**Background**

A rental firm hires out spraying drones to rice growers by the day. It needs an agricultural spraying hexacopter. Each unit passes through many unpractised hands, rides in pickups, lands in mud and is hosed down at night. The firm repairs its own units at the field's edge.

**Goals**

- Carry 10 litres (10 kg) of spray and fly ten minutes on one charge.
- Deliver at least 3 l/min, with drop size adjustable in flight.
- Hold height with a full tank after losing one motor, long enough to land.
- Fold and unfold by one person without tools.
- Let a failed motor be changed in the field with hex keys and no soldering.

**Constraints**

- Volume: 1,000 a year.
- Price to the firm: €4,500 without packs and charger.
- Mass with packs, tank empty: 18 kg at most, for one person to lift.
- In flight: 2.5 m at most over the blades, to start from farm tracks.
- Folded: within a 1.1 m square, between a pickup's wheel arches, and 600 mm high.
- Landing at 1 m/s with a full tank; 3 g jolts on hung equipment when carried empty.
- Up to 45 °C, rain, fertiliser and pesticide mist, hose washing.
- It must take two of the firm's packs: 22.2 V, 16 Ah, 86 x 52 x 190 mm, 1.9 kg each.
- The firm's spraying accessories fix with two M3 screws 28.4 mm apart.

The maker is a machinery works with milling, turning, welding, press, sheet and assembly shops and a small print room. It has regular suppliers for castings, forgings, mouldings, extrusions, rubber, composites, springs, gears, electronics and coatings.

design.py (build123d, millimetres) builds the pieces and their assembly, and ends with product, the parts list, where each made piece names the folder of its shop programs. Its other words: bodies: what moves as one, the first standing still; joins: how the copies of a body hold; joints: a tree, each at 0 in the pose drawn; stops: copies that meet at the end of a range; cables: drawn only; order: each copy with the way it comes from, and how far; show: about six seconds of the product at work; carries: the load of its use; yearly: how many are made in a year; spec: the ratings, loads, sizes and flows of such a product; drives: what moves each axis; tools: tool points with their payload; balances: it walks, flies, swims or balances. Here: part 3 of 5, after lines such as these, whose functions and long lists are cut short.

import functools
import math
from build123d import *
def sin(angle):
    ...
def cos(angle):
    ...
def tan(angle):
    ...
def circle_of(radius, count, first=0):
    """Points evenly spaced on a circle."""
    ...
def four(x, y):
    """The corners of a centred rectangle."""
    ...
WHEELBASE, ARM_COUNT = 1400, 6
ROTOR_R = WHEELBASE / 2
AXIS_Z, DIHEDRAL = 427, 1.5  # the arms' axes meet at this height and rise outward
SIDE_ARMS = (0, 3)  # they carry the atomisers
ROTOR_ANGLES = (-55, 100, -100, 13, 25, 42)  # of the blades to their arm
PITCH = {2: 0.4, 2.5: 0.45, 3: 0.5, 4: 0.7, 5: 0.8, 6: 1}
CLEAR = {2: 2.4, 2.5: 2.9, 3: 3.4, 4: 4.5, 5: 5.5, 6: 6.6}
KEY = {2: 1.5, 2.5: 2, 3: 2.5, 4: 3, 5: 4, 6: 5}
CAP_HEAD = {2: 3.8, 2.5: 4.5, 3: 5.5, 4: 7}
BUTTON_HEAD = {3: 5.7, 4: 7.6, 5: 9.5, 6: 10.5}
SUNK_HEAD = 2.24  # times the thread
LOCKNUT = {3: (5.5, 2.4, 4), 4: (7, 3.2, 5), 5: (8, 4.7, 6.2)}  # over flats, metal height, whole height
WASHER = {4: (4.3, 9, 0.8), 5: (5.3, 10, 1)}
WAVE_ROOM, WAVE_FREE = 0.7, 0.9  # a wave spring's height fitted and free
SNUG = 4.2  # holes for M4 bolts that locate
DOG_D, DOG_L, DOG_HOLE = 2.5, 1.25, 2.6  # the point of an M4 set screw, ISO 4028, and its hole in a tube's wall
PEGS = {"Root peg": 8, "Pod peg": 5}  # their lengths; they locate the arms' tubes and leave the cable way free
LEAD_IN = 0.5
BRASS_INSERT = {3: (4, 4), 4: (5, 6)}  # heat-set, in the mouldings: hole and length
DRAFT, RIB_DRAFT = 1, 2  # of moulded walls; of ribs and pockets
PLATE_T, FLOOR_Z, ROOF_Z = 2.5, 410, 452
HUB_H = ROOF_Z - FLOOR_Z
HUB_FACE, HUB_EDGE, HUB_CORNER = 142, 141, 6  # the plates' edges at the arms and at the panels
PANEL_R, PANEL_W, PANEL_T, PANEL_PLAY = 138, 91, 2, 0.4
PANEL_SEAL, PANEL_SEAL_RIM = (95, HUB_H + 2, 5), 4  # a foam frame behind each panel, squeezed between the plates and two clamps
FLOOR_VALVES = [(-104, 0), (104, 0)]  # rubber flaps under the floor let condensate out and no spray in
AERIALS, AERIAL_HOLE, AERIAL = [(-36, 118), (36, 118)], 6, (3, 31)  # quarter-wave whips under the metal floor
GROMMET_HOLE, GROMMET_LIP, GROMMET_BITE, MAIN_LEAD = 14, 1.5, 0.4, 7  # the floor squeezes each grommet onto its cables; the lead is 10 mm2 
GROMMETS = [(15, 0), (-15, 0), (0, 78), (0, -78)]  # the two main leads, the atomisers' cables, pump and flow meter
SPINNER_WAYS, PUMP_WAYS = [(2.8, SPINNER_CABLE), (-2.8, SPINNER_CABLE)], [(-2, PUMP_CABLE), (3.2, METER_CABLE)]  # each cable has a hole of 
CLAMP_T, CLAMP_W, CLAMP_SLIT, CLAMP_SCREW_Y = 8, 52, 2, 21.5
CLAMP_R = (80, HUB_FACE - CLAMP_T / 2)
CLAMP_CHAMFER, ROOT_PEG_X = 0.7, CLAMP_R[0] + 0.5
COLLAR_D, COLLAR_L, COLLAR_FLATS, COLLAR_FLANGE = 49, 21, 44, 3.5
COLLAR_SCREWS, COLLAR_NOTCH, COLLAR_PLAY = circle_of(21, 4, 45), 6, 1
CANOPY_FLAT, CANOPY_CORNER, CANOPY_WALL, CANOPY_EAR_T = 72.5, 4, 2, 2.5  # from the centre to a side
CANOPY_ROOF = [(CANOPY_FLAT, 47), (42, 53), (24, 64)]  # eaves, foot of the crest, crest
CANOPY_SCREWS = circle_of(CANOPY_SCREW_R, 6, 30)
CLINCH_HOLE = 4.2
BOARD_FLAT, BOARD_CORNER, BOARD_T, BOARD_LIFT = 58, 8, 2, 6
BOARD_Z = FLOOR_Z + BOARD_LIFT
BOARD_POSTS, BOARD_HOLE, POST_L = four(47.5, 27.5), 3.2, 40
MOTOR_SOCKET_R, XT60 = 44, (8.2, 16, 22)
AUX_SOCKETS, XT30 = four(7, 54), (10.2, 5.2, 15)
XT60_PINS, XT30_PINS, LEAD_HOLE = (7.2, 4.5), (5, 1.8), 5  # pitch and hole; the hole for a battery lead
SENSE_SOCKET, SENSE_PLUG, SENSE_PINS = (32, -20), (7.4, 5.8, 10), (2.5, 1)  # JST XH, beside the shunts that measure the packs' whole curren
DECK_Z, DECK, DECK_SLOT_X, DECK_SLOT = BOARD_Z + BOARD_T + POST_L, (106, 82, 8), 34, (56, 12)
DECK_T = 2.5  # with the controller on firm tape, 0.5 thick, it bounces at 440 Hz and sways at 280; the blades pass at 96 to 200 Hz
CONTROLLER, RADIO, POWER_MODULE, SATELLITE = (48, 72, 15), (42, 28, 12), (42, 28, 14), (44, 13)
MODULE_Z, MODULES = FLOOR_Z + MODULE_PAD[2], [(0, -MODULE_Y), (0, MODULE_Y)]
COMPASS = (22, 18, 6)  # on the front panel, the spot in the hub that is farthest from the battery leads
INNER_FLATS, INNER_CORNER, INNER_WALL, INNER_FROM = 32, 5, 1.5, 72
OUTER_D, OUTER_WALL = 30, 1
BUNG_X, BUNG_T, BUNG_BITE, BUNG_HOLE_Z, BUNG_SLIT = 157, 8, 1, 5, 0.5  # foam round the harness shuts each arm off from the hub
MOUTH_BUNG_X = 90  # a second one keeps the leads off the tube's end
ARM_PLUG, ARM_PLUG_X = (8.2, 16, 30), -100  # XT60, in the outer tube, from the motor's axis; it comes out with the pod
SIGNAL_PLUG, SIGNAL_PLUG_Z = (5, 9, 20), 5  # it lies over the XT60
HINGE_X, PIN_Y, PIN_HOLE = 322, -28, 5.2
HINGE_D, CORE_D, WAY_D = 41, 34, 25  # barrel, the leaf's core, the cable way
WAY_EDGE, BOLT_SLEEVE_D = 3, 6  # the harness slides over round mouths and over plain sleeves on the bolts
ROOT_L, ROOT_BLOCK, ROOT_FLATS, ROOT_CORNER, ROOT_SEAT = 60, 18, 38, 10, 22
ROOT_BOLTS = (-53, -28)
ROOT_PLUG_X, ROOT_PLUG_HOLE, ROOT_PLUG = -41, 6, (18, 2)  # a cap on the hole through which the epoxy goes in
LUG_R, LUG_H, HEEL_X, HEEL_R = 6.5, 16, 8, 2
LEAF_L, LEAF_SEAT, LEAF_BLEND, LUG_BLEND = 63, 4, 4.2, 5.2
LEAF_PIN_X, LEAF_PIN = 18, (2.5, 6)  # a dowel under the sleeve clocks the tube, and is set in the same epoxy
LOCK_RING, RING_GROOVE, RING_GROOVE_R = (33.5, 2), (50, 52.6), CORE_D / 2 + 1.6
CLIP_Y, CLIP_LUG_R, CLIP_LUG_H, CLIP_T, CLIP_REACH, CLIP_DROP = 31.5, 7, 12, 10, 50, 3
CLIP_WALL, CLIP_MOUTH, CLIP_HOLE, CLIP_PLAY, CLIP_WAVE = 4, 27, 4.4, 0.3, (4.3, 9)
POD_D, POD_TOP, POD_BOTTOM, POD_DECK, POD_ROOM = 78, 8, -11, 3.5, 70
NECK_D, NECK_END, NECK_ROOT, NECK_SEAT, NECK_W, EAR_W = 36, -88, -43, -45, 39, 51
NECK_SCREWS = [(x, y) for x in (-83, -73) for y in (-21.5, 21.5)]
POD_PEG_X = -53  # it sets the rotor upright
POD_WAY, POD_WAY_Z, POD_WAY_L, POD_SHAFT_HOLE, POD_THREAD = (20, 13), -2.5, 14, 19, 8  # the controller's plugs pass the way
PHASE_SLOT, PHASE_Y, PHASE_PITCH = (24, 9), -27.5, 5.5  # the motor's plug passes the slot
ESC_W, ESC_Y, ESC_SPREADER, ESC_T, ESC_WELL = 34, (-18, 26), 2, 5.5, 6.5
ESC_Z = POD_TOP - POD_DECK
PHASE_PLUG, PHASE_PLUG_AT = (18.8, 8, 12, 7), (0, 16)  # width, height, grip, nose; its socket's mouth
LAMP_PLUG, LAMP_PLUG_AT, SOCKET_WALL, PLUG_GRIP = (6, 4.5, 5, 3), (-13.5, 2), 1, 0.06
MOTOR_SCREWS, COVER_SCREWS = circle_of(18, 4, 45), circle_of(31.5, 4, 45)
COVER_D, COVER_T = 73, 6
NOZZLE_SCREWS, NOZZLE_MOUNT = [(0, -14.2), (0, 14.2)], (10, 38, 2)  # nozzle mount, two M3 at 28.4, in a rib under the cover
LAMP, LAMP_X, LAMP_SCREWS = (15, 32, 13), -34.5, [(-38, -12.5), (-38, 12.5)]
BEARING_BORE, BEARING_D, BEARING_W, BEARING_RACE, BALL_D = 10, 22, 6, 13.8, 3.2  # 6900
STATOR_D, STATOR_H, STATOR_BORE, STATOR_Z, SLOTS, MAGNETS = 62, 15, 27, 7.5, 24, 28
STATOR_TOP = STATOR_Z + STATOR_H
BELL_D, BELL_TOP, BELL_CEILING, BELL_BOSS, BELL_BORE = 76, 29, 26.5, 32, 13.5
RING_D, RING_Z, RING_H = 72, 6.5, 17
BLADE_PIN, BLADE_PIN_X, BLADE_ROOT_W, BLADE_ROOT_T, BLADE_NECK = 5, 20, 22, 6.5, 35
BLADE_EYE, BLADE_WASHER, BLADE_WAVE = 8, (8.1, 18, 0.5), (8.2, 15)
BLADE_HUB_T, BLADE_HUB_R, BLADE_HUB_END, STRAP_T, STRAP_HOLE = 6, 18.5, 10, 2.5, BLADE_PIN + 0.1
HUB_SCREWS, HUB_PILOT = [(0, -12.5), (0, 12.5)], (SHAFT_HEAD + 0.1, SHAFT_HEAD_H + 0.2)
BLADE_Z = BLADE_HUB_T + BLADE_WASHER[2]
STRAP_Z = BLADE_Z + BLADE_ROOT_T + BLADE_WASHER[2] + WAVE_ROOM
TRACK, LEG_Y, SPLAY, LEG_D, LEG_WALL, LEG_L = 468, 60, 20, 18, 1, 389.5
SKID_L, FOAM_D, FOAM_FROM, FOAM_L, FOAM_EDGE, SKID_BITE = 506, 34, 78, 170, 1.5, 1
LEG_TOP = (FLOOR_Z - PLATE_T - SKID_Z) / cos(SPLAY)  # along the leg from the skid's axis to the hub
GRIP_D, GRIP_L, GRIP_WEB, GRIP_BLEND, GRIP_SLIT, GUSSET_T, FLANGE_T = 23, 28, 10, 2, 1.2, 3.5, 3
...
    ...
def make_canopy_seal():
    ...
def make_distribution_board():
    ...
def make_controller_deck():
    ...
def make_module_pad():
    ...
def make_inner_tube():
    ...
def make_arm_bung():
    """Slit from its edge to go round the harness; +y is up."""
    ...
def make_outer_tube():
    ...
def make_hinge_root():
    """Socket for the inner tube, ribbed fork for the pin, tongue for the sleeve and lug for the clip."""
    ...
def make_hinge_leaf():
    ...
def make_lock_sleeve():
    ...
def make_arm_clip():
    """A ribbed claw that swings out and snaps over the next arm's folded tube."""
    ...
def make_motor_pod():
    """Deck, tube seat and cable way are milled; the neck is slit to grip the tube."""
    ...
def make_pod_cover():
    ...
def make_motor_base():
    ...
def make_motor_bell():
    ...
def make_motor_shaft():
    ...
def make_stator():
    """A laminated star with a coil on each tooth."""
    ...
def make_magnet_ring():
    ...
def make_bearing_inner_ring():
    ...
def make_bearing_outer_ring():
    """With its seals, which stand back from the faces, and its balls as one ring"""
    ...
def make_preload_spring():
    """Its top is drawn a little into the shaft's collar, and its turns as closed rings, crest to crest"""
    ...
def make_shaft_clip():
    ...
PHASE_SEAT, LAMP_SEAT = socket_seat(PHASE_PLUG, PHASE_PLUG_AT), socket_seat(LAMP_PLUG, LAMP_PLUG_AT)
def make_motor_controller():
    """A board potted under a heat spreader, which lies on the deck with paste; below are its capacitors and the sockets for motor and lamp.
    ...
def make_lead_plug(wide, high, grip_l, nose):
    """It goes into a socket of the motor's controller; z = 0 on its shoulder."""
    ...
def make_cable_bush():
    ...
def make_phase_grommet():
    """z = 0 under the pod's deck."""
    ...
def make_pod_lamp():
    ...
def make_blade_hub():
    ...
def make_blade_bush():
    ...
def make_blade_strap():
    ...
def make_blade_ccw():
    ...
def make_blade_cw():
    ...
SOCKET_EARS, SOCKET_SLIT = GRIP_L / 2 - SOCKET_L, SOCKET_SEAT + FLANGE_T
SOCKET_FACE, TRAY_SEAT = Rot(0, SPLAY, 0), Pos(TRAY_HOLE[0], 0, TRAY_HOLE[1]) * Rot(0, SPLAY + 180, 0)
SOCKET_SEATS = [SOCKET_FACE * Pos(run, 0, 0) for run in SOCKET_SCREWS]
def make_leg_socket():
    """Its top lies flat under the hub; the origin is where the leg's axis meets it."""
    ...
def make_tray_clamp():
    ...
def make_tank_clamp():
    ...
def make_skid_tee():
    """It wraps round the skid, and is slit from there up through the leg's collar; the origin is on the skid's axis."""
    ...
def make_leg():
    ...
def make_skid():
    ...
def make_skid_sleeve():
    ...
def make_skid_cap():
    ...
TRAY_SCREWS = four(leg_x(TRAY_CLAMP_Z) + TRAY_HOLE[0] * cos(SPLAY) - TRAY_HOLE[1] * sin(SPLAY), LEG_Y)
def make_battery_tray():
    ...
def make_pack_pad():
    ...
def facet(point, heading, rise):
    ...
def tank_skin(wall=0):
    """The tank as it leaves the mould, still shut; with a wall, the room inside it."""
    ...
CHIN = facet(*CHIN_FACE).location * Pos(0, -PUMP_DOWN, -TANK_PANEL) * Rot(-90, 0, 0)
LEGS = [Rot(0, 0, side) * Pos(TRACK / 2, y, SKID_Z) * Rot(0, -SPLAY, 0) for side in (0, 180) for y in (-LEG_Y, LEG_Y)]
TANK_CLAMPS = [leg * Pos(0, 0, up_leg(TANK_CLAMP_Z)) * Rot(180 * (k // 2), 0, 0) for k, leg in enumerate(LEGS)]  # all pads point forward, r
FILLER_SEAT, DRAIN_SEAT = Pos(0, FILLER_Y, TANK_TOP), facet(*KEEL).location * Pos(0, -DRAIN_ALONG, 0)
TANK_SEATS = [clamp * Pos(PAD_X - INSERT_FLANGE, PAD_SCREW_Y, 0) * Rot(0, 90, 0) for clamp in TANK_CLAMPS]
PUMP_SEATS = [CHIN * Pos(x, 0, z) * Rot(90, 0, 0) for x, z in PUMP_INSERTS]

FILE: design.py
SPARE_SEATS = [*[facet(*REAR).location * Pos(x, up, -TANK_PANEL) for x, up in REAR_INSERTS],
               *[Rot(0, 0, 90 - side * 90) * facet(*BILGE).location * Pos(side * y, up, 0) for side in (-1, 1) for y, up in BILGE_INSERTS]]

def insert_seats():
    """Each insert's seat, with its body's diameter and length."""
    return [(seat, *INSERT[size][::2]) for seats, size in ((TANK_SEATS, 6), (PUMP_SEATS + SPARE_SEATS, 4)) for seat in seats]


def tank_room():
    """The inside; the wall closes behind each insert as a boss"""
    bosses = []
    for seat, d, length in insert_seats():
        with BuildPart() as boss:
            rod(d + 2 * TANK_WALL, (0, 0, 0), -Z, length + TANK_WALL)
            fillet(boss.edges().sort_by(Axis.Z)[0], TANK_WALL)
        bosses.append(seat * boss.part)
    with BuildPart() as room:
        add(tank_skin(TANK_WALL))
        add(bosses, mode=Mode.SUBTRACT)
    return room.part


def make_tank():
    openings = [*insert_seats(), (FILLER_SEAT, FILLER_HOLE, TANK_WALL + 2), (DRAIN_SEAT, DRAIN_HOLE, TANK_WALL + 2)]
    with BuildPart() as tank:
        add(tank_skin())
        add(tank_room(), mode=Mode.SUBTRACT)
        add([seat * Solid.make_cylinder(d / 2, depth + 1, Plane((0, 0, 1), z_dir=-Z)) for seat, d, depth in openings], mode=Mode.SUBTRACT)
    return tank.part


def neck_profiles(d, pitch, bore, seat, length):
    """A threaded neck whose flange is spin-welded to the tank, with a ledge inside; z = 0 on the tank's skin"""
    tip, flange, spigot, mouth = d / 2 - 0.7 * pitch, d / 2 + NECK_WALL, seat / 2 - 0.15, d / 2 - NECK_WALL
    return ([(tip, length), (d / 2, length - 0.7 * pitch), (d / 2, NECK_FLANGE), (flange, NECK_FLANGE), (flange, 0), (spigot, 0), (spigot, LEAD_IN - TANK_WALL), (spigot - LEAD_IN, -TANK_WALL)],
            [(mouth + length * tan(DRAFT), length), (mouth, NECK_FLANGE), (bore / 2, NECK_FLANGE), (bore / 2 + 0.2, -TANK_WALL)])


def make_filler_neck():
    with BuildPart() as neck:
        revolve(half_section(*neck_profiles(*FILLER_NECK)), Axis.Z)
    return neck.part


def make_drain_neck():
    with BuildPart() as neck:
        revolve(half_section(*neck_profiles(*DRAIN_NECK)), Axis.Z)
    return neck.part


def make_insert(size):
    """A blind insert; z = 0 under its flange. The knurl and the barbs into which the boss melts are left out"""
    body, flange, length = INSERT[size]
    with BuildPart() as insert:
        rod(flange, (0, 0, 0), Z, INSERT_FLANGE)
        rod(body, (0, 0, 0), -Z, length)
        hole(size, (0, 0, INSERT_FLANGE), -Z, length - 0.5)
    return insert.part


def make_brass_insert(size):
    outside, length = BRASS_INSERT[size]
    with BuildPart() as insert:
        rod(outside, (0, 0, 0), -Z, length)
        hole(size, (0, 0, 0), -Z, length)
    return insert.part


def make_filler_cap():
    high, (inside, outside, top) = FILLER_CAP_T - FILLER_CAP_MOUTH, VENT_RIM
    with BuildPart() as cap:
        frustum(2 * FILLER_CAP_R, (0, 0, FILLER_CAP_MOUTH), Z, high)
        fillet(cap.edges().sort_by(Axis.Z)[-1], FILLER_CAP_T / 2)
        hole(FILLER_D, (0, 0, 0), -Z, high)
        frustum(FILLER_D + 1, (0, 0, FILLER_THREAD[0]), -Z, high, -DRAFT, Mode.SUBTRACT)
        frustum(2 * outside, (0, 0, FILLER_CAP_T), Z, top - FILLER_CAP_T, RIB_DRAFT)
        frustum(2 * inside, (0, 0, top), -Z, top - FILLER_CAP_T, RIB_DRAFT, Mode.SUBTRACT)
        for x, y in circle_of(FILLER_GRIP_R, FILLER_GRIPS):
            frustum(FILLER_GRIP_D, (x, y, FILLER_GRIP_Z), Z, high, -DRAFT, Mode.SUBTRACT)
        for x, y, d in [(0, 0, VENT_STEM), *[(*p, VENT_HOLE_D) for p in VENT_HOLES]]:
            hole(d, (x, y, 0), Z, FILLER_CAP_T)
    return cap.part


def make_vent_valve(top=FILLER_CAP_T):
    """An umbrella under a wall of that thickness; the bead on its stem is pulled through."""
    stem = VENT_STEM / 2
    with BuildPart() as valve:
        revolve(half_section([(stem - 0.5, top + 2), (stem + 0.6, top), (stem, top), (stem, 0), (VENT_FLAP / 2, 0), (VENT_FLAP / 2, -0.5), (stem, -1.8)]), Axis.Z)
    return valve.part


def make_filler_seal():
    """It springs out behind the cap's thread and stays in the cap."""
    return make_ring(FILLER_SEAL_BORE, FILLER_D + SEAL_BITE, SEAL_T)


def basket_r(z):
    """The strainer's outside radius."""
    mouth = FILLER_BORE / 2 - 0.5
    return mouth + (mouth - BASKET_FOOT) * z / BASKET_DEPTH


def make_strainer():
    """A slotted basket that hangs on the ledge in the filler's neck; the slots widen downward and run out at its foot."""
    mouth, floor, (wide, top) = basket_r(0), BASKET_WALL - BASKET_DEPTH, BASKET_SLOT
    inside, spread = basket_r(floor) - BASKET_WALL, (top + BASKET_DEPTH) * tan(DRAFT / 2)
    with BuildPart() as basket:
        revolve(half_section([(mouth + BASKET_LIP, BASKET_WALL), (mouth + BASKET_LIP, 0), (mouth, 0), (BASKET_FOOT, -BASKET_DEPTH), (0, -BASKET_DEPTH)],
                             [(basket_r(BASKET_WALL) - BASKET_WALL, BASKET_WALL), (inside, floor), (0, floor)]), Axis.Z)
        with BuildSketch(*[Plane.YZ.rotated((0, 0, 360 * k / BASKET_SLOTS)).offset(inside - LEAD_IN) for k in range(BASKET_SLOTS)]):
            add(outline(both_sides([(wide / 2 + spread, -BASKET_DEPTH), (wide / 2, top)])))
        extrude(amount=mouth - inside, mode=Mode.SUBTRACT)
    return basket.part


def make_drain_cap():
    high, deep, (boss, rim) = DRAIN_CAP_MOUTH - DRAIN_CAP_END, -DRAIN_CAP_END - DRAIN_CAP_T, DRAIN_CAP_HOLLOW
    with BuildPart() as cap:
        frustum(2 * DRAIN_CAP_R, (0, 0, DRAIN_CAP_MOUTH), -Z, high)
        chamfer(cap.edges().sort_by(Axis.Z)[0], LEAD_IN)
        hole(DRAIN_D, (0, 0, 0), Z, high)
        frustum(2 * rim, (0, 0, DRAIN_CAP_END), Z, deep, RIB_DRAFT, Mode.SUBTRACT)
        frustum(2 * boss, (0, 0, -DRAIN_CAP_T), -Z, deep, RIB_DRAFT)
        hole(PORT_D, (0, 0, 0), -Z, high)
        for x, y in circle_of(DRAIN_GRIP_R, DRAIN_GRIPS):
            frustum(DRAIN_GRIP_D, (x, y, DRAIN_GRIP_Z), -Z, high, -DRAFT, Mode.SUBTRACT)
    return cap.part


def make_drain_seal():
    return make_ring(DRAIN_SEAL_BORE, DRAIN_D, SEAL_T)


def make_pump_plate():
    with BuildPart() as plate:
        with BuildSketch():
            RectangleRounded(*PUMP_PLATE, 6)
            for spots, d in ((PUMP_INSERTS, PUMP_PLATE_HOLE), (PUMP_SPARES, CLEAR[4])):
                with Locations(*spots):
                    Circle(d / 2, mode=Mode.SUBTRACT)
        extrude(amount=PUMP_PLATE_T)
        for x, y in PUMP_FEET:
            countersunk(3, (x, y, 0), Z, PUMP_PLATE_T)
    return plate.part


PUMP_FOOT = -PUMP_AXIS - INSERT_FLANGE - PUMP_PLATE_T  # from the pump's axis to its plate


def screw_head(seat):
    """A socket head on a bought unit."""
    with Locations(seat):
        rod(CAP_HEAD[2.5], (0, 0, 0), Z, 2)
        hole(KEY[2.5], (0, 0, 2), -Z, 1.5)


def make_pump():
    """Motor can, wobble-plate housing and valve head, about their axis."""
    half = PUMP_HEAD_W / 2
    with BuildPart() as pump:
        rod(42, (0, 0, -6), Z, 46)
        with PolarLocations(21, 2, 90):
            rod(8, (0, 0, -6), Z, 46)
        rod(48, (0, 0, -10), Z, 4)
        with PolarLocations(25, 4, 30):
            rod(9, (0, 0, -10), Z, 4)
        for wide, deep, corner, top, high in ((50, 44, 10, -10, 17), (PUMP_HEAD_W, 40, 6, -27, 29), (26, 24, 3, -56, 12)):
            with BuildSketch(Plane.XY.offset(top)):
                RectangleRounded(wide, deep, corner)
            extrude(amount=-high)
        with BuildSketch(Plane.XY.offset(37)):  # the end cap's seam
            Circle(26)
            Circle(20.4, mode=Mode.SUBTRACT)
            with PolarLocations(21, 2, 90):
                Circle(3.4, mode=Mode.SUBTRACT)
        extrude(amount=0.6, mode=Mode.SUBTRACT)
        for face, spots in ((Pos(0, 0, 40), circle_of(21.5, 2, 90)), (Pos(0, 0, -6), circle_of(26, 4, 30)), (Pos(0, -20, -43) * Rot(90, 0, 0), [*four(15, 8), (0, -9)])):
            for x, y in spots:
                screw_head(face * Pos(x, y, 0))
        for x in {x for x, z in PUMP_FEET}:
            slab(x - 4, x + 4, 14, PUMP_FOOT, -24, 16)
        for x, z in PUMP_FEET:
            hole(3, (x, PUMP_FOOT, z), -Y, 8)
        for d, top, deep in ((24, 32, 32), (8.1, 36, 48), (34, -12, 14), (30, -31, 18)):  # rotor, bearings, wobble plate, valves
            hole(d, (0, 0, top), -Z, deep)
        hole(2, (0, 0, -20), Y, PUMP_FOOT)  # weep hole behind the diaphragm
        hole(HOSE[1], (-half, 0, PUMP_PORT_Z), X, PUMP_HEAD_W)
        for side in (-1, 1):
            hole(PORT_D, (side * half, 0, PUMP_PORT_Z), -side * X, 7)
    return pump.part


def make_pump_rotor():
    """Magnet, shaft and wobble plate"""
    with BuildPart() as rotor:
        rod(8, (0, 0, 35.9), -Z, 55)
        rod(23, (0, 0, 0.1), Z, 30)
        rod(30, (0, 0, -17), (sin(6), 0, -cos(6)), 5)
    return rotor.part


def push_in(start, way, length, hose):
    """One socket of a push-in fitting, with its release collar."""
    start, way = Vector(start), Vector(way)
    rod(hose[0] + 5, start, way, length - 3)
    rod(hose[0] + 2.5, start, way, length)
    rod(hose[0] + 5.5, start + way * (length - 1.5), way, 1.5)


def push_in_bore(start, way, length, hose):
    hole(hose[1], start, way, length)
    hole(hose[0] - HOSE_BITE, Vector(start) + Vector(way) * length, -Vector(way), HOSE_GRIP)


ELBOW, FITTING_L, TEE_ARMS, UNION_L, METER_BARB, INLET_L = (25, 25), 30, 23, 32, 27, 20  # to the mouths
METER_SHOULDER = METER_BARB - HOSE_GRIP + 2


def make_drain_elbow():
    drop, reach = ELBOW
    with BuildPart() as elbow:
        rod(PORT_D, (0, 0, 0), Z, 7)
        extrude(regular(6, 17), amount=-7)
        rod(15, (0, 0, 0), -Z, drop + 9)
        push_in((0, 0, -drop), X, reach, HOSE)
        hole(HOSE[1] - 0.5, (0, 0, 7), -Z, drop + 11.5)
        push_in_bore((0, 0, -drop), X, reach, HOSE)
    return elbow.part


def make_straight_fitting(thread, grip_l, flats, length, hose):
    with BuildPart() as fitting:
        rod(thread, (0, 0, 0), -Z, grip_l)
        extrude(regular(6, flats), amount=length / 2 - 3)
        push_in((0, 0, 0), Z, length, hose)
        hole(thread - 3, (0, 0, -grip_l), Z, length)
        hole(hose[0] - HOSE_BITE, (0, 0, length), -Z, HOSE_GRIP)
    return fitting.part


def make_hose_tee():
    with BuildPart() as tee:
        with BuildSketch(Plane.XZ), Locations((-12, 10), (12, 10)):  # its fixing eyes
            Circle(5)
            Circle(1.6, mode=Mode.SUBTRACT)
        extrude(amount=4, both=True)
        for feature in (push_in, push_in_bore):
            for way, hose in ((Z, HOSE), (X, LINE), (-X, LINE)):
                feature((0, 0, 0), way, TEE_ARMS, hose)
    return tee.part


def make_hose_union():
    with BuildPart() as union:
        for feature in (push_in, push_in_bore):
            for way in (Z, -Z):
                feature((0, 0, 0), way, UNION_L / 2, LINE)
    return union.part


def make_flow_meter():
    with BuildPart() as meter:
        rod(30, (-9, 0, 0), X, 18)
        rod(14, (-9, 0, 0), -X, 10)
        for y, z in circle_of(16, 4, 45):
            rod(7, (-6, y, z), X, 9)
        for way in (X, Y):
            rod(HOSE[1] + HOSE_BITE, (0, 0, 0), way, METER_BARB)
            rod(HOSE[0], (0, 0, 0), way, METER_SHOULDER)
            add(Solid.make_cone(BARB_D / 2, (HOSE[1] + HOSE_BITE) / 2, BARB_L, Plane(way * (METER_BARB - BARB_L), z_dir=way)))
        hole(22, (-5, 0, 0), X, 10)
        for way in (X, Y):
            hole(6, (0, 0, 0), way, METER_BARB)
    return meter.part


def make_hose_clip():
    """A stepless band with its ear pinched shut."""
    bore, thick, wide = HOSE_CLIP
    with BuildPart() as clip:
        with BuildSketch():
            Circle(bore / 2 + thick)
            with Locations((bore / 2 + 1.5, 0)):
                RectangleRounded(3, 5, 1)
            Circle(bore / 2, mode=Mode.SUBTRACT)
        extrude(amount=wide)
    return clip.part


def make_hose(size, start, end, first, last):
    """A hose between two mouths, each a point and the way out of its fitting; its two bends have their corners so far out."""
    (a, u), (b, v) = start, end
    p, q = a + u * (first + 1), b + v * (last + 1)
    w = (q - p).normalized()
    runs = [Edge.make_line(a - u * HOSE_GRIP, a + u), Edge.make_tangent_arc(a + u, u, p + w * first), Edge.make_line(p + w * first, q - w * last),
            Edge.make_tangent_arc(q - w * last, w, b + v), Edge.make_line(b + v, b - v * HOSE_GRIP)]
    with BuildPart() as hose:
        with BuildSketch(Plane(a - u * HOSE_GRIP, z_dir=u)):
            Circle(size[0] / 2)
            Circle(size[1] / 2, mode=Mode.SUBTRACT)
        sweep(path=Wire(runs))
    return hose.part


# ---------------------------------------------------------------- atomisers

def make_rod_hanger():
    """A yoke over the atomiser's driver; z = 0 under the pod's cover."""
    with BuildPart() as hanger:
        with BuildSketch():
            RectangleRounded(*HANGER_BAR[:2], 5)
        extrude(amount=-HANGER_BAR[2])
        with BuildSketch(Plane.XY.offset(-HANGER_BAR[2])):
            SlotOverall(HANGER_DISC[1], HANGER_DISC[0], rotation=90)
        extrude(amount=-HANGER_DISC[2])
        with BuildSketch(Plane.XY.offset(-HANGER_BAR[2])):
            with Locations(*YOKE_SCREWS):
                RectangleRounded(*HANGER_LEG, 2)
        extrude(amount=-HANGER_DROP)
        split(bisect_by=Plane(ROD_SEAT), keep=Keep.TOP)
        for x, y in NOZZLE_SCREWS:
            hole(CLEAR[3], (x, y, 0), -Z, HANGER_BAR[2] + HANGER_DISC[2])
        with Locations(ROD_SEAT):
            for x, y in YOKE_SCREWS:
                tapped(4, (x, y, 0), Z, YOKE_THREAD)
    return hanger.part


ROD_SEAT = Pos(0, 0, -HANGER_DROP) * Rot(0, ROD_LEAN, 0)


def make_rod_socket():
    with BuildPart() as socket:
        revolve(half_section(ROD_SOCKET_OUT, ROD_SOCKET_IN), Axis.Z)
        for x, y in YOKE_SCREWS:
            hole(CLEAR[4], (x, y, 0), -Z, ROD_FLANGE)
        hole(CLEAR[3], (0, -ROD_D, ROD_SCREW_Z), Y, 2 * ROD_D)
    return socket.part


def make_drop_rod():
    with BuildPart() as tube:
        rod(ROD_D, (0, 0, ROD_TOP), -Z, ROD_L)
        hole(ROD_D - 2 * ROD_WALL, (0, 0, ROD_TOP), -Z, ROD_L)
        hole(CLEAR[3], (0, -ROD_D, ROD_SCREW_Z), Y, 2 * ROD_D)
    return tube.part


def make_atomiser_cone():
    with BuildPart() as cone:
        revolve(half_section(CONE_OUT, CONE_IN), Axis.Z)
        hole(CONE_SPOT, (0, CONE_SPOT_R, CONE_SCREW_Z), Y, CASE_D)
        hole(3, (0, 0, CONE_SCREW_Z), Y, CASE_D)
        for x, y in CAP_SCREWS:
            hole(CAP_SCREW_SINK, (x, y, CONE_FLANGE), Z, CONE_TOP - CONE_FLANGE)
            hole(CLEAR[2], (x, y, CASE_TOP), Z, CONE_FLANGE - CASE_TOP)
    return cone.part


def make_atomiser_case():
    with BuildPart() as case:
        revolve(half_section(CASE_OUT, CASE_IN), Axis.Z)
        for x, y in SPINNER_SCREWS:
            hole(CLEAR[3], (x, y, CASE_BOTTOM), Z, CASE_FLOOR - CASE_BOTTOM)
        for x, y in CAP_THREADS:
            tapped(2, (x, y, CASE_TOP), -Z, CAP_THREAD)
    return case.part


def make_atomiser_foot():
    """Leads the liquid from its lobe in to the disc's well, and holds the shaft's seal; z = 0 under the case."""
    tip, bottom = -INLET_R - FOOT_LOBE_R, -FOOT_T - FOOT_NECK
    with BuildPart() as foot:
        with BuildSketch() as plan:
            Circle(CASE_D / 2)
            add(outline([(0, FOOT_LOBE_R), (tip, FOOT_LOBE_R, 4), (tip, -FOOT_LOBE_R, 4), (0, -FOOT_LOBE_R)]))
            fillet(kinks(plan, inner=True), LUG_BLEND)
        extrude(amount=-FOOT_T)
        rod(FOOT_NECK_D, (0, 0, bottom), Z, FOOT_NECK)
        hole(FOOT_BORE, (0, 0, 0), -Z, -bottom)
        hole(SPIGOT_D, (0, 0, 0), -Z, FOOT_SEAT)
        lead_in(SPIGOT_D, (0, 0, 0), -Z)
        for x, y in SPINNER_SCREWS:
            hole(CLEAR[3], (x, y, 0), -Z, -bottom)
            hole(FOOT_SINK[0], (x, y, bottom), Z, FOOT_SINK[1])
        hole(6, (-INLET_R, 0, 0), -Z, FOOT_INLET[0])
        hole(6 - PITCH[6], (-INLET_R, 0, 0), -Z, FOOT_INLET[1])
        hole(FOOT_CHANNEL, (tip, 0, FOOT_CHANNEL_Z), X, -tip - FOOT_OUTLET_R)
        hole(4, (tip, 0, FOOT_CHANNEL_Z), X, FOOT_PLUG_L)
        hole(FOOT_OUTLET[0], (-FOOT_OUTLET_R, 0, bottom), Z, FOOT_OUTLET[1] - bottom)
    return foot.part


def make_atomiser_disc():
    with BuildPart() as disc:
        revolve(half_section(DISC_OUT, DISC_IN), Axis.Z)
        with BuildSketch(Plane.XY.offset(-DISC_SLOT_TOP)):
            RectangleRounded(*DISC_SLOT)
        extrude(amount=-DISC_FLOOR, mode=Mode.SUBTRACT)
        with BuildSketch(Plane.XY.offset(DISC_GROOVE[1] - DISC_FLOOR)), PolarLocations(DISC_HOLE_R + DISC_WELL_R, DISC_GROOVES):
            SlotCenterToCenter(2 * DISC_WELL_R, DISC_GROOVE[0])
        extrude(amount=-DISC_FLOOR, mode=Mode.SUBTRACT)
        for x, y in circle_of(DISC_HOLE_R, DISC_GROOVES):
            hole(DISC_HOLE_D, (x, y, -DISC_WELL), -Z, DISC_FLOOR - DISC_WELL)
    return disc.part


def make_atomiser_motor():
    """z = 0 on its flange"""
    with BuildPart() as motor:
        rod(SPINNER_CAN[0], (0, 0, 0), Z, SPINNER_CAN[1])
        rod(SPINNER_END[0], (0, 0, SPINNER_CAN[1]), Z, SPINNER_END[1])
        rod(SPIGOT_D - 0.04, (0, 0, 0), -Z, SPIGOT_L)
        hole(SPINDLE_D + 0.04, (0, 0, -SPIGOT_L), Z, SPIGOT_L + 21.5)
        hole(11, (0, 0, 2), Z, 16.2)
        for x, y in SPINNER_SCREWS:
            hole(3, (x, y, 0), Z, 6)
    return motor.part


SPINDLE_SHOULDER, SPINDLE_END = DISC_Z - DISC_SEAT - CASE_FLOOR, DISC_Z - DISC_FLOOR + DISC_NIP - CASE_FLOOR


def make_atomiser_rotor():
    with BuildPart() as rotor:
        rod(SPINDLE_D - SPINDLE_PLAY, (0, 0, SPINDLE_SHOULDER), Z, 21.4 - SPINDLE_SHOULDER)
        rod(10.4, (0, 0, 2.1), Z, 16)
        with BuildSketch(Plane.XY.offset(SPINDLE_END)):
            Circle((SPINDLE_D - SPINDLE_PLAY) / 2)
            Rectangle(DISC_SLOT[0] - FLATS_PLAY, SPINDLE_D, mode=Mode.INTERSECT)
        extrude(amount=SPINDLE_SHOULDER - SPINDLE_END)
        rod(STUD_D, (0, 0, SPINDLE_END), -Z, STUD_L)
    return rotor.part


# ---------------------------------------------------------------- standard and bought parts

def make_ring(bore, outside, length):
    with BuildPart() as ring:
        with BuildSketch():
            Circle(outside / 2)
            Circle(bore / 2, mode=Mode.SUBTRACT)
        extrude(amount=length)
    return ring.part


def make_screw(standard, d, length):
    """Socket screws; z = 0 on the face that bears, or on top of a sunk head or a set screw."""
    tip, key = [(d / 2, 0.12 * d - length), (0.38 * d, -length)], KEY[d]
    with BuildPart() as screw:
        if standard == "ISO4762":
            top = d
            revolve(half_section([(CAP_HEAD[d] / 2 - 0.1 * d, top), (CAP_HEAD[d] / 2, 0.9 * d), (CAP_HEAD[d] / 2, 0), (d / 2, 0), *tip]), Axis.Z)
        elif standard == "ISO7380":
            top, key, rim = 0.55 * d, key - 0.5 - 0.5 * (d > 4), BUTTON_HEAD[d] / 2
            revolve(half_section([(0.4 * d, top), (0.72 * rim, 0.4 * d), (rim, 0.1 * d), (rim, 0), (d / 2, 0), *tip]), Axis.Z)
        elif standard == "ISO10642":
            top, key = 0, key - 0.5
            revolve(half_section([(SUNK_HEAD * d / 2, 0), (d / 2, (1 - SUNK_HEAD) * d / 2), *tip]), Axis.Z)
        else:
            top, key = 0, d / 2
            revolve(half_section([(d / 2, 0), *tip]), Axis.Z)
        extrude(Plane.XY.offset(top) * regular(6, key), amount=-0.4 * d, mode=Mode.SUBTRACT)
    return screw.part


def make_dowel(d, length):
    with BuildPart() as dowel:
        rod(d, (0, 0, 0), Z, length)
    return dowel.part


def make_peg(length):
    """An M4 set screw with a dog point; z = 0 on the shoulder that bears on the tube."""
    top = length - DOG_L
    with BuildPart() as peg:
        rod(4, (0, 0, 0), Z, top)
        rod(DOG_D, (0, 0, 0), -Z, DOG_L)
        extrude(Plane.XY.offset(top) * regular(6, 2), amount=-2, mode=Mode.SUBTRACT)
    return peg.part


def make_wave_spring(bore, outside):
    """At its free height, its waves left out"""
    return make_ring(bore, outside, WAVE_FREE)


def make_o_ring(bore, cord):
    with BuildPart() as ring:
        Torus((bore + cord) / 2, cord / 2)
    return ring.part


def make_locknut(d):
    flats, metal, high = LOCKNUT[d]
    with BuildPart() as nut:
        extrude(Rot(0, 0, 90) * regular(6, flats), amount=metal)
        rod(0.9 * flats, (0, 0, 0), Z, high)
        hole(d, (0, 0, 0), Z, high)
    return nut.part


def make_clinch_nut():
    with BuildPart() as nut:
        rod(6.3, (0, 0, 0), Z, 1.5)
        rod(CLINCH_HOLE, (0, 0, 0), -Z, 0.9)
        hole(3, (0, 0, -0.9), Z, 2.4)
    return nut.part


def make_board_post():
    with BuildPart() as post:
        extrude(regular(6, 5.5), amount=POST_L)
        hole(3, (0, 0, 0), Z, 9)
        hole(3, (0, 0, POST_L), -Z, 9)
    return post.part


def make_grommet(*ways):
    """Slit to go round its cables, each a place and a diameter; its holes are drawn as the cables stretch them."""
    neck, lip, low, high = GROMMET_HOLE / 2 + GROMMET_BITE, GROMMET_HOLE / 2 + GROMMET_LIP, -GROMMET_LIP, PLATE_T + GROMMET_LIP
    with BuildPart() as grommet:
        revolve(half_section([(lip, low), (lip, 0), (neck, 0), (neck, PLATE_T), (lip, PLATE_T), (lip, high)]), Axis.Z)
        for x, d in ways:
            hole(d, (x, 0, low), Z, high - low)
    return grommet.part


def make_lead_tie():
    """Drawn tight round a battery lead; its head lies over the floor's edge and takes a pull off the board."""
    with BuildPart() as tie:
        add(make_ring(MAIN_LEAD, MAIN_LEAD + 3, 2.5))
        slab(-2.3, 2.3, MAIN_LEAD / 2 + 0.5, GROMMET_HOLE / 2 + GROMMET_LIP, 0, 3.5)
    return tie.part


def make_lip_seal():
    """Its lip points down, toward the liquid."""
    shaft, seat = (SPINDLE_D - SPINDLE_PLAY) / 2, (SPIGOT_D + LIP_SEAL_PRESS) / 2
    with BuildPart() as seal:
        revolve(half_section([(seat, LIP_SEAL_T), (seat, 0), (seat - 0.7, 0), (seat - 0.7, 1.3), (shaft + 0.7, 1.3), (shaft + 0.4, 0.2)],
                             [(shaft + 0.5, LIP_SEAL_T), (shaft, 0.6), (shaft, 0.2)]), Axis.Z)
    return seal.part


def make_root_plug():
    d, high = ROOT_PLUG
    with BuildPart() as plug:
        revolve(half_section([(d / 4, high), (d / 2, high / 2), (d / 2, 0), (ROOT_PLUG_HOLE / 2 + 0.15, 0), (ROOT_PLUG_HOLE / 2 + 0.15, -2.6)]), Axis.Z)
    return plug.part


def make_aerial():
    """A whip in a rubber foot that snaps into the floor; z = 0 under the floor."""
    neck, (d, length) = AERIAL_HOLE / 2, AERIAL
    with BuildPart() as aerial:
        revolve(half_section([(neck - 0.5, PLATE_T + 2), (neck + 0.6, PLATE_T), (neck, PLATE_T), (neck, 0), (neck + 1.5, 0), (neck + 1.5, -1), (d / 2, -4), (d / 2, -length)]), Axis.Z)
    return aerial.part


def make_case(wide, long, high, corner):
    """A module or pack in its housing."""
    with BuildPart() as case:
        Box(wide, long, high, align=ON_FLOOR)
        fillet(case.edges(), corner)
    return case.part


def make_plug(wide, long, high, pins=None):
    """A keyed plug in its socket, with the grooves that the fingers hold; a board's socket has pins."""
    with BuildPart() as plug:
        Box(wide, long, high, align=ON_FLOOR)
        chamfer(plug.edges().filter_by(Axis.Z).group_by(Axis.Y if long > wide else Axis.X)[0], min(wide, long) / 4)
        with BuildSketch(*[Plane.XY.offset(high * share) for share in (0.45, 0.7, 0.8)]):
            Rectangle(wide + 1, long + 1)
            Rectangle(wide - 1, long - 1, mode=Mode.SUBTRACT)
        extrude(amount=0.6, mode=Mode.SUBTRACT)
        if pins:
            for side in (-1, 1):
                rod(pins[1] - 0.3, (Y if long > wide else X) * side * pins[0] / 2, -Z, BOARD_T + 1)
    return plug.part


def make_satellite_receiver():
    with BuildPart() as puck:
        rod(SATELLITE[0], (0, 0, 0), -Z, SATELLITE[1])
        fillet(puck.edges().sort_by(Axis.Z)[0], 3)
    return puck.part


def make_status_lamp():
    """Its lens fills the rear panel's window."""
    with BuildPart() as lamp:
        slab(-15, 15, HUB_H / 2 - 25, PANEL_SEAL[1] / 2 - PANEL_SEAL_RIM - 0.3, -10, 0)
        extrude(lamp_window(0.3), amount=PANEL_T + 0.5)
        slab(-5.5, 5.5, 8, 15, PANEL_T - 0.5, PANEL_T + 1, Mode.SUBTRACT)
    return lamp.part


def make_pack_strap():
    """Hook-and-loop webbing round both packs and the tray."""
    (wide, thick), high = WEBBING, PACK_PAD[2] + PACK[2]
    with BuildPart() as strap:
        with BuildSketch(Plane.XZ):
            with Locations((0, (high - TRAY_T) / 2)):
                RectangleRounded(2 * (PACK[0] + 0.5 + thick), high + TRAY_T + 2 * thick, thick + 1)
                RectangleRounded(2 * (PACK[0] + 0.5), high + TRAY_T, 1, mode=Mode.SUBTRACT)
        extrude(amount=wide / 2, both=True)
    return strap.part


INNER_CORNERS = 2 * ((INNER_FLATS / 2 - INNER_CORNER) / cos(22.5) + INNER_CORNER)  # across the inner tube


def make_cable_tie(d, band=TIE_W, thick=1):
    """Round a tube of that size and the hose and cable, or the two plugs, under it."""
    wide, floor = CABLE_PLUG[0], -d / 2 - LINE[0] - 0.4
    with BuildPart() as tie:
        with BuildSketch(Plane.YZ):
            for grow, mode in ((thick, Mode.ADD), (0, Mode.SUBTRACT)):
                top = max(d / 2 - 2, wide) + grow
                Circle(d / 2 + grow, mode=mode)
                add(outline([(-top, 0), (-wide - grow, floor - grow, 4), (wide + grow, floor - grow, 4), (top, 0)]), mode=mode)
        extrude(amount=band / 2, both=True)
    return tie.part


def make_root_tie():
    long, proud, high = ROOT_TIE_LATCH
    with BuildPart() as tie:
        add(make_cable_tie(INNER_CORNERS, ROOT_TIE_W, ROOT_TIE_T))
        slab(-long / 2, long / 2, -INNER_CORNERS / 2 - ROOT_TIE_T - proud, -INNER_CORNERS / 2, 0, high)
    return tie.part


def make_drop_tie():
    """A loop round the outer tube, a spacer, and a second loop round hose and cable."""
    wide, high = 2 * CABLE_PLUG[0], LINE[0] + 0.4
    with BuildPart() as tie:
        with BuildSketch(Plane.YZ):
            Rectangle(TIE_W, OUTER_D / 2 + TIE_DROP, align=(Align.CENTER, Align.MAX))
            for grow, mode in ((1, Mode.ADD), (0, Mode.SUBTRACT)):
                Circle(OUTER_D / 2 + grow, mode=mode)
                with Locations((0, -(OUTER_D + LINE[0]) / 2 - TIE_DROP)):
                    RectangleRounded(wide + 2 * grow, high + 2 * grow, 3 + grow, mode=mode)
        extrude(amount=TIE_W / 2, both=True)
    return tie.part


def make_cable_plug():
    """A sealed plug in its socket, about its middle, with a sleeve on each cable."""
    radius, end = CABLE_PLUG[0] / 2, CABLE_PLUG[1] / 2
    half = [(radius - 1.2, end), (radius - 0.5, end - 7), (radius, end - 7), (radius, 0.4)]
    with BuildPart() as plug:
        revolve(half_section([*half, (radius - 0.4, 0), *[(r, -x) for r, x in half[::-1]]], axis="X"), Axis.X)
    return plug.part

# ---------------------------------------------------------------- places

UNDER, TO_X, TO_Y, FROM_X, FROM_Y = Rot(180, 0, 0), Rot(0, 90, 0), Rot(-90, 0, 0), Rot(0, -90, 0), Rot(90, 0, 0)  # where a part's z points
SPOKES = [Rot(0, 0, 360 * k / ARM_COUNT) for k in range(ARM_COUNT)]
ARMS = [Pos(0, 0, AXIS_Z) * spoke * Rot(0, -DIHEDRAL, 0) for spoke in SPOKES]
HINGES = [arm * Pos(HINGE_X, 0, 0) for arm in ARMS]
PODS = [arm * Pos(ROTOR_R, 0, 0) for arm in ARMS]
MOTORS = [pod * Pos(0, 0, POD_TOP) for pod in PODS]
ESCS = [pod * Pos(0, 0, ESC_Z) for pod in PODS]
ROTORS = [motor * Rot(0, 0, angle) for motor, angle in zip(MOTORS, ROTOR_ANGLES)]
PROPS = [rotor * Pos(0, 0, BELL_BOSS) for rotor in ROTORS]
BLADES = [[prop * Rot(0, 0, turn) * Pos(BLADE_PIN_X, 0, BLADE_Z) for turn in (0, 180)] for prop in PROPS]
COLLARS = [spoke * Pos(HUB_FACE, 0, axis_z(HUB_FACE)) for spoke in SPOKES]
PANELS = [spoke * Pos(0, PANEL_T - PANEL_R, (FLOOR_Z + ROOF_Z) / 2) * FROM_Y for spoke in SPOKES]
CLAMP_HOLES = [spoke * Pos(r, side * CLAMP_SCREW_Y, 0) for spoke in SPOKES for r in CLAMP_R for side in (-1, 1)]
MOTOR_SOCKETS = [spoke * Pos(MOTOR_SOCKET_R, 0, BOARD_Z + BOARD_T) for spoke in SPOKES]
CANOPY_Z = ROOF_Z + PLATE_T
CEILING_Z = CANOPY_Z + CANOPY_ROOF[-1][1] - CANOPY_WALL

LEG_SOCKETS = [leg * Pos(0, 0, LEG_TOP) for leg in LEGS]
TRAY_CLAMPS = [leg * Pos(0, 0, up_leg(TRAY_CLAMP_Z)) for leg in LEGS]
GRIPS = [*[socket * Pos(0, 0, SOCKET_EARS) for socket in LEG_SOCKETS], *TRAY_CLAMPS, *TANK_CLAMPS]
# Midway between each clamp's ears, z toward the screw's head
PINCHES = [*[[clamp * Pos(GRIP_SCREW_X, 0, z) * TO_Y for z in (-GRIP_SCREW_Z, GRIP_SCREW_Z)] for clamp in GRIPS], *[[leg * Pos(0, y, z) * TO_X for y, z in TEE_SCREWS] for leg in LEGS]]
SKIDS = [leg * Pos(0, LEG_Y, 0) for leg in LEGS[::2]]
SKID_ENDS = [skid * way for skid in SKIDS for way in (TO_Y, FROM_Y)]

HANGERS = [PODS[k] * Pos(0, 0, POD_BOTTOM - COVER_T - NOZZLE_MOUNT[2]) for k in SIDE_ARMS]
RODS = [hanger * ROD_SEAT for hanger in HANGERS]
HEADS = [place * Rot(0, 0, INLET_ANGLE) for place in RODS]
FEET = [head * Pos(0, 0, CASE_BOTTOM) for head in HEADS]
INLETS = [foot * Pos(-INLET_R, 0, 0) for foot in FEET]

FILLER = FILLER_SEAT * Pos(0, 0, FILLER_L)
FILLER_CAP = FILLER * Pos(0, 0, SEAL_T - SEAL_SQUEEZE)
DRAIN = DRAIN_SEAT * Pos(0, 0, DRAIN_L + SEAL_T - SEAL_SQUEEZE) * UNDER
DRAIN_ELBOW = DRAIN * Pos(0, 0, DRAIN_CAP_END) * Rot(0, 0, -35)
PUMP = CHIN * Pos(0, PUMP_AXIS, 0)
PORTS = [PUMP * Pos(side * PUMP_HEAD_W / 2, 0, PUMP_PORT_Z) * way for side, way in ((1, TO_X), (-1, FROM_X))]
METER_HOSE_L = 42
METER = Pos(PORTS[1].position - X * (FITTING_L - HOSE_GRIP + METER_HOSE_L + METER_SHOULDER))
HOSE_CLIPS = [METER * way * Pos(0, 0, METER_SHOULDER + 0.3) for way in (TO_X, TO_Y * Rot(0, 0, 90))]  # their ears point down
HOSE_TEE = Pos(-73, -30, 61) * Rot(0, -20, 0) * Rot(43, 0, 0)
UNIONS = [Plane((-143, -10, 69), z_dir=(-5, 3, 5)).location, Plane((-3, -16, 82), z_dir=(5, 3, 1)).location]
LEG_TIES = [LEGS[k] * Plane((0, 0, up_leg(LEG_TIE_Z)), x_dir=Z, z_dir=Y * side).location for k, side in ((1, 1), (2, -1), (3, -1))]  # two front legs, left rear leg
TANK_PLUGS = [LEG_TIES[2] * Pos(0, side * CABLE_PLUG[0] / 2, -(LEG_D + CABLE_PLUG[0]) / 2 - 0.4) for side in (-1, 1)]  # pump, flow meter
ARM_PLUGS = [ARMS[k] * Pos(640, 8, -32) * Rot(0, 10, 0) for k in SIDE_ARMS]
PLUGS = [Plane((-80, -114, 330), x_dir=(0, 1, -3), z_dir=(5, -6, -2)).location, Plane((121, -88, 328), x_dir=(7, 0, 4), z_dir=(4, 0, -7)).location]
BALANCE_PLUGS = [Pos(x, -114, z) * Rot(0, -20, 0) for x, z in ((-66, 285), (31, 276))]


def spot(place, x=0, y=0, z=0):
    return (place * Pos(x, y, z)).position


def way(place, x=0, y=0, z=1):
    return (spot(place, x, y, z) - spot(place)).normalized()


def mouth(place, x=0, y=0, z=0):
    return spot(place, x, y, z), way(place, x, y, z)


def make_suction_hose():
    return make_hose(HOSE, mouth(DRAIN_ELBOW * Pos(0, 0, -ELBOW[0]), x=ELBOW[1]), mouth(PORTS[0], z=FITTING_L), 85, 48)


def make_meter_hose():
    return make_ring(HOSE[1], HOSE[0], METER_HOSE_L)


def make_tee_hose():
    return make_hose(HOSE, mouth(METER, y=METER_BARB + 2), mouth(HOSE_TEE, z=TEE_ARMS), 16, 16)


def make_left_hose():
    return make_hose(LINE, mouth(HOSE_TEE, x=-TEE_ARMS), mouth(UNIONS[0], z=-UNION_L / 2), 10, 10)


def make_right_hose():
    return make_hose(LINE, mouth(HOSE_TEE, x=TEE_ARMS), mouth(UNIONS[1], z=-UNION_L / 2), 6, 10)


SCREWS = {
    "Clamp screw": ("ISO7380", 4, 35), "Floor screw": ("ISO7380", 4, 8), "Leg screw": ("ISO7380", 4, 8), "Collar screw": ("ISO4762", 3, 10),
    "Board screw": ("ISO7380", 3, 16), "Deck screw": ("ISO7380", 3, 8), "Canopy screw": ("ISO7380", 3, 8),
    "Root bolt": ("ISO7380", 4, 45), "Fold pin": ("ISO7380", 5, 50), "Clip pin": ("ISO4762", 4, 50),
    "Neck screw": ("ISO4762", 3, 16), "Motor screw": ("ISO4762", 3, 10), "Cover screw": ("ISO7380", 3, 12), "Lamp screw": ("ISO4762", 2.5, 10),
    "Hub screw": ("ISO10642", 4, 12), "Blade pin": ("ISO7380", BLADE_PIN, 12),
    "Grip screw": ("ISO4762", 3, 10), "Tray screw": ("ISO7380", 4, 10), "Tray bolt": ("ISO7380", 4, 10), "Tank screw": ("ISO7380", 6, 14),
    "Pump screw": ("ISO7380", 4, 12), "Pump foot screw": ("ISO10642", 3, 10),
    "Hanger screw": ("ISO4762", 3, 12), "Yoke screw": ("ISO7380", 4, 16), "Rod bolt": ("ISO7380", 3, 25), "Cone screw": ("ISO4026", 3, 6),
    "Cap screw": ("ISO4762", 2, 6), "Atomiser screw": ("ISO4762", 3, 16), "Channel plug": ("ISO4026", 4, 4)}
NUTS = {"Root nut": 4, "Fold nut": 5, "Clip nut": 4, "Tray nut": 4, "Rod nut": 3, "Disc nut": 4}


def copies(shape, places, *within):
    """The shape at each place, or at each of the spots within each place."""
    return [place * (Pos(*inner) if isinstance(inner, tuple) else inner) * shape for place in places for inner in within or [Location()]]


def screws(name, places, *within):
    return copies(make_screw(*SCREWS[name]), places, *within)


def nuts(name, places, *within):
    return copies(make_locknut(NUTS[name]), places, *within)


def at_height(spots, z, turn=Location()):
    return [Pos(x, y, z) * turn for x, y in spots]


if __name__ == "__main__":
    lamp, lamp_seat = make_pod_lamp(), (LAMP_X, 0, POD_BOTTOM)
    bearing_seats = (0, 0, 0), (0, 0, STATOR_TOP - BEARING_W)
    assembly = Compound(children=[
        Pos(0, 0, FLOOR_Z - PLATE_T) * make_bottom_plate(),  # Bottom plate-1
        Pos(0, 0, ROOF_Z) * make_top_plate(),  # Top plate-1
        PANELS[0] * make_rear_panel(),  # Rear panel-1
        *copies(make_side_panel(), PANELS[1:]),  # Side panel
        PANELS[0] * make_status_lamp(),  # Status lamp-1
        *copies(make_panel_seal(), PANELS, (0, 0, -PANEL_SEAL[2])),  # Panel seal
        *copies(make_inner_clamp(), SPOKES, (CLAMP_R[0], 0, FLOOR_Z)),  # Inner clamp
        *copies(make_outer_clamp(), SPOKES, (CLAMP_R[1], 0, FLOOR_Z)),  # Outer clamp
        *copies(make_peg(PEGS["Root peg"]), ARMS, (ROOT_PEG_X, 0, INNER_FLATS / 2)),  # Root peg
        *screws("Clamp screw", CLAMP_HOLES, (0, 0, CANOPY_Z)),  # Clamp screw
        *screws("Floor screw", CLAMP_HOLES, Pos(0, 0, FLOOR_Z - PLATE_T) * UNDER),  # Floor screw
        *copies(make_root_collar(), COLLARS),  # Root collar
        *screws("Collar screw", COLLARS, *[Pos(COLLAR_FLANGE, y, z) * TO_X for y, z in COLLAR_SCREWS]),  # Collar screw
        Pos(*GROMMETS[2], FLOOR_Z - PLATE_T) * make_grommet(*SPINNER_WAYS),  # Grommet-1
        Pos(*GROMMETS[3], FLOOR_Z - PLATE_T) * make_grommet(*PUMP_WAYS),  # Pump grommet-1
        *copies(make_vent_valve(PLATE_T), at_height(FLOOR_VALVES, FLOOR_Z - PLATE_T)),  # Floor valve
        *copies(make_grommet((0, MAIN_LEAD)), at_height(GROMMETS[:2], FLOOR_Z - PLATE_T)),  # Lead grommet
        *copies(make_lead_tie(), at_height(GROMMETS[:2], FLOOR_Z + GROMMET_LIP)),  # Lead tie
        Pos(0, 0, CANOPY_Z) * make_canopy(),  # Canopy-1
        Pos(0, 0, CANOPY_Z) * make_canopy_seal(),  # Canopy seal-1
        *copies(make_clinch_nut(), at_height(CANOPY_SCREWS, ROOF_Z, UNDER)),  # Canopy nut
        *screws("Canopy screw", at_height(CANOPY_SCREWS, CANOPY_Z + CANOPY_EAR_T)),  # Canopy screw

        Pos(0, 0, BOARD_Z) * make_distribution_board(),  # Distribution board-1
        *copies(make_plug(*XT60, XT60_PINS), MOTOR_SOCKETS),  # Motor plug
        *copies(make_plug(*XT30, XT30_PINS), at_height(AUX_SOCKETS, BOARD_Z + BOARD_T)),  # Supply plug
        Pos(*SENSE_SOCKET, BOARD_Z + BOARD_T) * make_plug(*SENSE_PLUG, SENSE_PINS),  # Sense plug-1
        *copies(make_ring(BOARD_HOLE, 6, BOARD_LIFT), at_height(BOARD_POSTS, FLOOR_Z)),  # Board spacer
        *copies(make_board_post(), at_height(BOARD_POSTS, BOARD_Z + BOARD_T)),  # Board post
        *screws("Board screw", at_height(BOARD_POSTS, FLOOR_Z - PLATE_T, UNDER)),  # Board screw
        Pos(0, 0, DECK_Z) * make_controller_deck(),  # Controller deck-1
        *screws("Deck screw", at_height(BOARD_POSTS, DECK_Z + DECK_T)),  # Deck screw
        Pos(0, 0, DECK_Z + DECK_T) * make_case(*CONTROLLER, 2),  # Flight controller-1
        *copies(make_module_pad(), at_height(MODULES, FLOOR_Z)),  # Module pad
        Pos(*MODULES[0], MODULE_Z) * make_case(*POWER_MODULE, 1.5),  # Power module-1
        Pos(*MODULES[1], MODULE_Z) * make_case(*RADIO, 1.5),  # Radio receiver-1
        Pos(0, 0, CEILING_Z) * make_satellite_receiver(),  # Satellite receiver-1
        PANELS[3] * UNDER * make_case(*COMPASS, 1),  # Compass-1
        *copies(make_aerial(), at_height(AERIALS, FLOOR_Z - PLATE_T)),  # Aerial

        *copies(make_inner_tube(), ARMS, (INNER_FROM, 0, 0)),  # Inner tube
        *copies(make_arm_bung(), ARMS, *[Plane.YZ.offset(x).location for x in (BUNG_X, MOUTH_BUNG_X)]),  # Arm bung
        *copies(make_hinge_root(), HINGES),  # Hinge root
        *copies(make_root_plug(), HINGES, (ROOT_PLUG_X, 0, ROOT_FLATS / 2)),  # Root plug
        *copies(make_ring(SNUG, BOLT_SLEEVE_D, INNER_FLATS - 2 * INNER_WALL), HINGES, *[Pos(x, INNER_WALL - INNER_FLATS / 2, 0) * TO_Y for x in ROOT_BOLTS]),  # Bolt sleeve
        *screws("Root bolt", HINGES, *[Pos(x, -ROOT_FLATS / 2, 0) * FROM_Y for x in ROOT_BOLTS]),  # Root bolt
        *nuts("Root nut", HINGES, *[Pos(x, ROOT_FLATS / 2, 0) * TO_Y for x in ROOT_BOLTS]),  # Root nut
        *screws("Fold pin", HINGES, (0, PIN_Y, HINGE_D / 2)),  # Fold pin
        *nuts("Fold nut", HINGES, Pos(0, PIN_Y, -HINGE_D / 2) * UNDER),  # Fold nut
        *copies(make_ring(*WASHER[5]), HINGES, (0, PIN_Y, -LUG_H / 2 - WASHER[5][2]), (0, PIN_Y, LUG_H / 2)),  # Fold washer
        *copies(make_arm_clip(), HINGES, (0, CLIP_Y, 0)),  # Arm clip
        *copies(make_wave_spring(*CLIP_WAVE), HINGES, (0, CLIP_Y, CLIP_LUG_H / 2)),  # Clip washer
        *screws("Clip pin", HINGES, (0, CLIP_Y, HINGE_D / 2)),  # Clip pin
        *nuts("Clip nut", HINGES, Pos(0, CLIP_Y, -HINGE_D / 2) * UNDER),  # Clip nut
        *copies(make_hinge_leaf(), HINGES),  # Hinge leaf
        *copies(make_lock_sleeve(), HINGES),  # Lock sleeve
        *copies(make_o_ring(*LOCK_RING), HINGES, Pos(sum(RING_GROOVE) / 2, 0, 0) * TO_X),  # Lock ring
        *copies(make_outer_tube(), HINGES, (LEAF_SEAT, 0, 0)),  # Outer tube
        *copies(make_dowel(*LEAF_PIN), HINGES, Pos(LEAF_PIN_X, 1.5 * OUTER_WALL - OUTER_D / 2, 0) * FROM_Y),  # Tube pin
        *copies(make_plug(*ARM_PLUG), PODS, Pos(ARM_PLUG_X, 0, POD_WAY_Z) * TO_X),  # Arm plug
        *copies(make_plug(*SIGNAL_PLUG), PODS, Pos(ARM_PLUG_X, 0, SIGNAL_PLUG_Z) * TO_X),  # Signal plug

        *copies(make_motor_pod(), PODS),  # Motor pod
        *screws("Neck screw", PODS, *at_height(NECK_SCREWS, POD_TOP)),  # Neck screw
        *copies(make_peg(PEGS["Pod peg"]), PODS, Pos(POD_PEG_X, OUTER_D / 2, 0) * TO_Y),  # Pod peg
        *copies(make_cable_bush(), PODS, Pos(NECK_SEAT, 0, POD_WAY_Z) * Plane.YZ.location),  # Cable bush
        *copies(make_phase_grommet(), ESCS, (0, PHASE_Y, 0)),  # Phase grommet
        *copies(make_pod_cover(), PODS, (0, 0, POD_BOTTOM)),  # Pod cover
        *screws("Cover screw", PODS, *at_height(COVER_SCREWS, POD_BOTTOM - COVER_T, UNDER)),  # Cover screw
        *copies(make_motor_controller(), ESCS),  # Motor controller
        *copies(make_lead_plug(*PHASE_PLUG), ESCS, PHASE_SEAT),  # Phase plug
        *copies(make_lead_plug(*LAMP_PLUG), ESCS, LAMP_SEAT),  # Lamp plug
        *copies(lamp, PODS[::3], lamp_seat),  # Green lamp
        *copies(lamp, PODS[1:3], lamp_seat),  # Orange lamp
        *copies(lamp, PODS[4:], lamp_seat),  # Blue lamp
        *screws("Lamp screw", PODS, *at_height(LAMP_SCREWS, POD_BOTTOM - 4, UNDER)),  # Lamp screw
        *copies(make_motor_base(), MOTORS),  # Motor base
        *screws("Motor screw", ESCS, *at_height(MOTOR_SCREWS, -ESC_SPREADER, UNDER)),  # Motor screw
        *copies(make_stator(), MOTORS, (0, 0, STATOR_Z)),  # Motor stator
        *copies(make_bearing_outer_ring(), MOTORS, *bearing_seats),  # Bearing outer ring
        *copies(make_bearing_inner_ring(), ROTORS, *bearing_seats),  # Bearing inner ring
        *copies(make_motor_shaft(), ROTORS),  # Motor shaft
        *copies(make_preload_spring(), ROTORS, (0, 0, STATOR_TOP)),  # Preload spring
        *copies(make_shaft_clip(), ROTORS, (0, 0, -1)),  # Shaft clip
        *copies(make_motor_bell(), ROTORS),  # Motor bell
        *copies(make_magnet_ring(), ROTORS, (0, 0, RING_Z)),  # Motor rotor
        *copies(make_blade_hub(), PROPS),  # Blade hub
        *screws("Hub screw", PROPS, *at_height(HUB_SCREWS, BLADE_HUB_T)),  # Hub screw
        *copies(make_blade_bush(), sum(BLADES, []), (0, 0, -BLADE_Z)),  # Blade bush
        *copies(make_blade_cw(), sum(BLADES[0::2], [])),  # Blade CW
        *copies(make_blade_ccw(), sum(BLADES[1::2], [])),  # Blade CCW
        *copies(make_ring(*BLADE_WASHER), sum(BLADES, []), (0, 0, -BLADE_WASHER[2]), (0, 0, BLADE_ROOT_T)),  # Blade washer
        *copies(make_wave_spring(*BLADE_WAVE), sum(BLADES, []), (0, 0, BLADE_ROOT_T + BLADE_WASHER[2])),  # Blade spring
        *copies(make_blade_strap(), PROPS, (0, 0, STRAP_Z)),  # Blade strap
        *screws("Blade pin", sum(BLADES, []), (0, 0, STRAP_Z + STRAP_T - BLADE_Z)),  # Blade pin

        *copies(make_leg_socket(), LEG_SOCKETS),  # Leg socket
        *screws("Leg screw", at_height(leg_screws(), FLOOR_Z)),  # Leg screw
        *copies(make_leg(), LEGS, (0, 0, TEE_SEAT)),  # Leg
        *copies(make_tray_clamp(), TRAY_CLAMPS),  # Tray clamp
        *copies(make_tank_clamp(), TANK_CLAMPS),  # Tank clamp
        *copies(make_skid_tee(), LEGS),  # Skid tee
        *screws("Grip screw", sum(PINCHES, []), (0, 0, GRIP_WEB / 2)),  # Grip screw
        *copies(make_brass_insert(3), sum(PINCHES, []), Pos(0, 0, -GRIP_WEB / 2) * UNDER),  # Grip insert
        *copies(make_brass_insert(4), LEG_SOCKETS, *SOCKET_SEATS),  # Socket insert
        *copies(make_brass_insert(4), TRAY_CLAMPS, TRAY_SEAT),  # Tray insert
        *copies(make_skid(), SKIDS),  # Skid
        *copies(make_skid_sleeve(), SKID_ENDS, (0, 0, FOAM_FROM)),  # Skid sleeve
        *copies(make_skid_cap(), SKID_ENDS, (0, 0, FOAM_FROM + FOAM_L)),  # Skid cap
        Pos(0, 0, TRAY_Z - TRAY_T) * make_battery_tray(),  # Battery tray-1
        *screws("Tray screw", at_height(TRAY_SCREWS, TRAY_Z - TRAY_T, UNDER)),  # Tray screw
        *screws("Tray bolt", at_height([TRAY_BOLT], TRAY_Z)),  # Tray bolt
        *nuts("Tray nut", at_height([TRAY_BOLT], TRAY_Z - TRAY_T, UNDER)),  # Tray nut
        *copies(make_pack_pad(), at_height(PACKS, TRAY_Z)),  # Pack pad
        *copies(make_case(*PACK, 5), at_height(PACKS, PACK_Z)),  # Battery pack
        *copies(make_pack_strap(), at_height([(0, y) for y in STRAP_Y], TRAY_Z)),  # Pack strap
        *copies(make_plug(*BATTERY_PLUG), PLUGS),  # Battery plug
        *copies(make_plug(*BALANCE_PLUG), BALANCE_PLUGS),  # Balance plug

        make_tank(),  # Tank-1
        *copies(make_insert(6), TANK_SEATS),  # Tank insert
        *copies(make_insert(4), PUMP_SEATS + SPARE_SEATS),  # Fitting insert
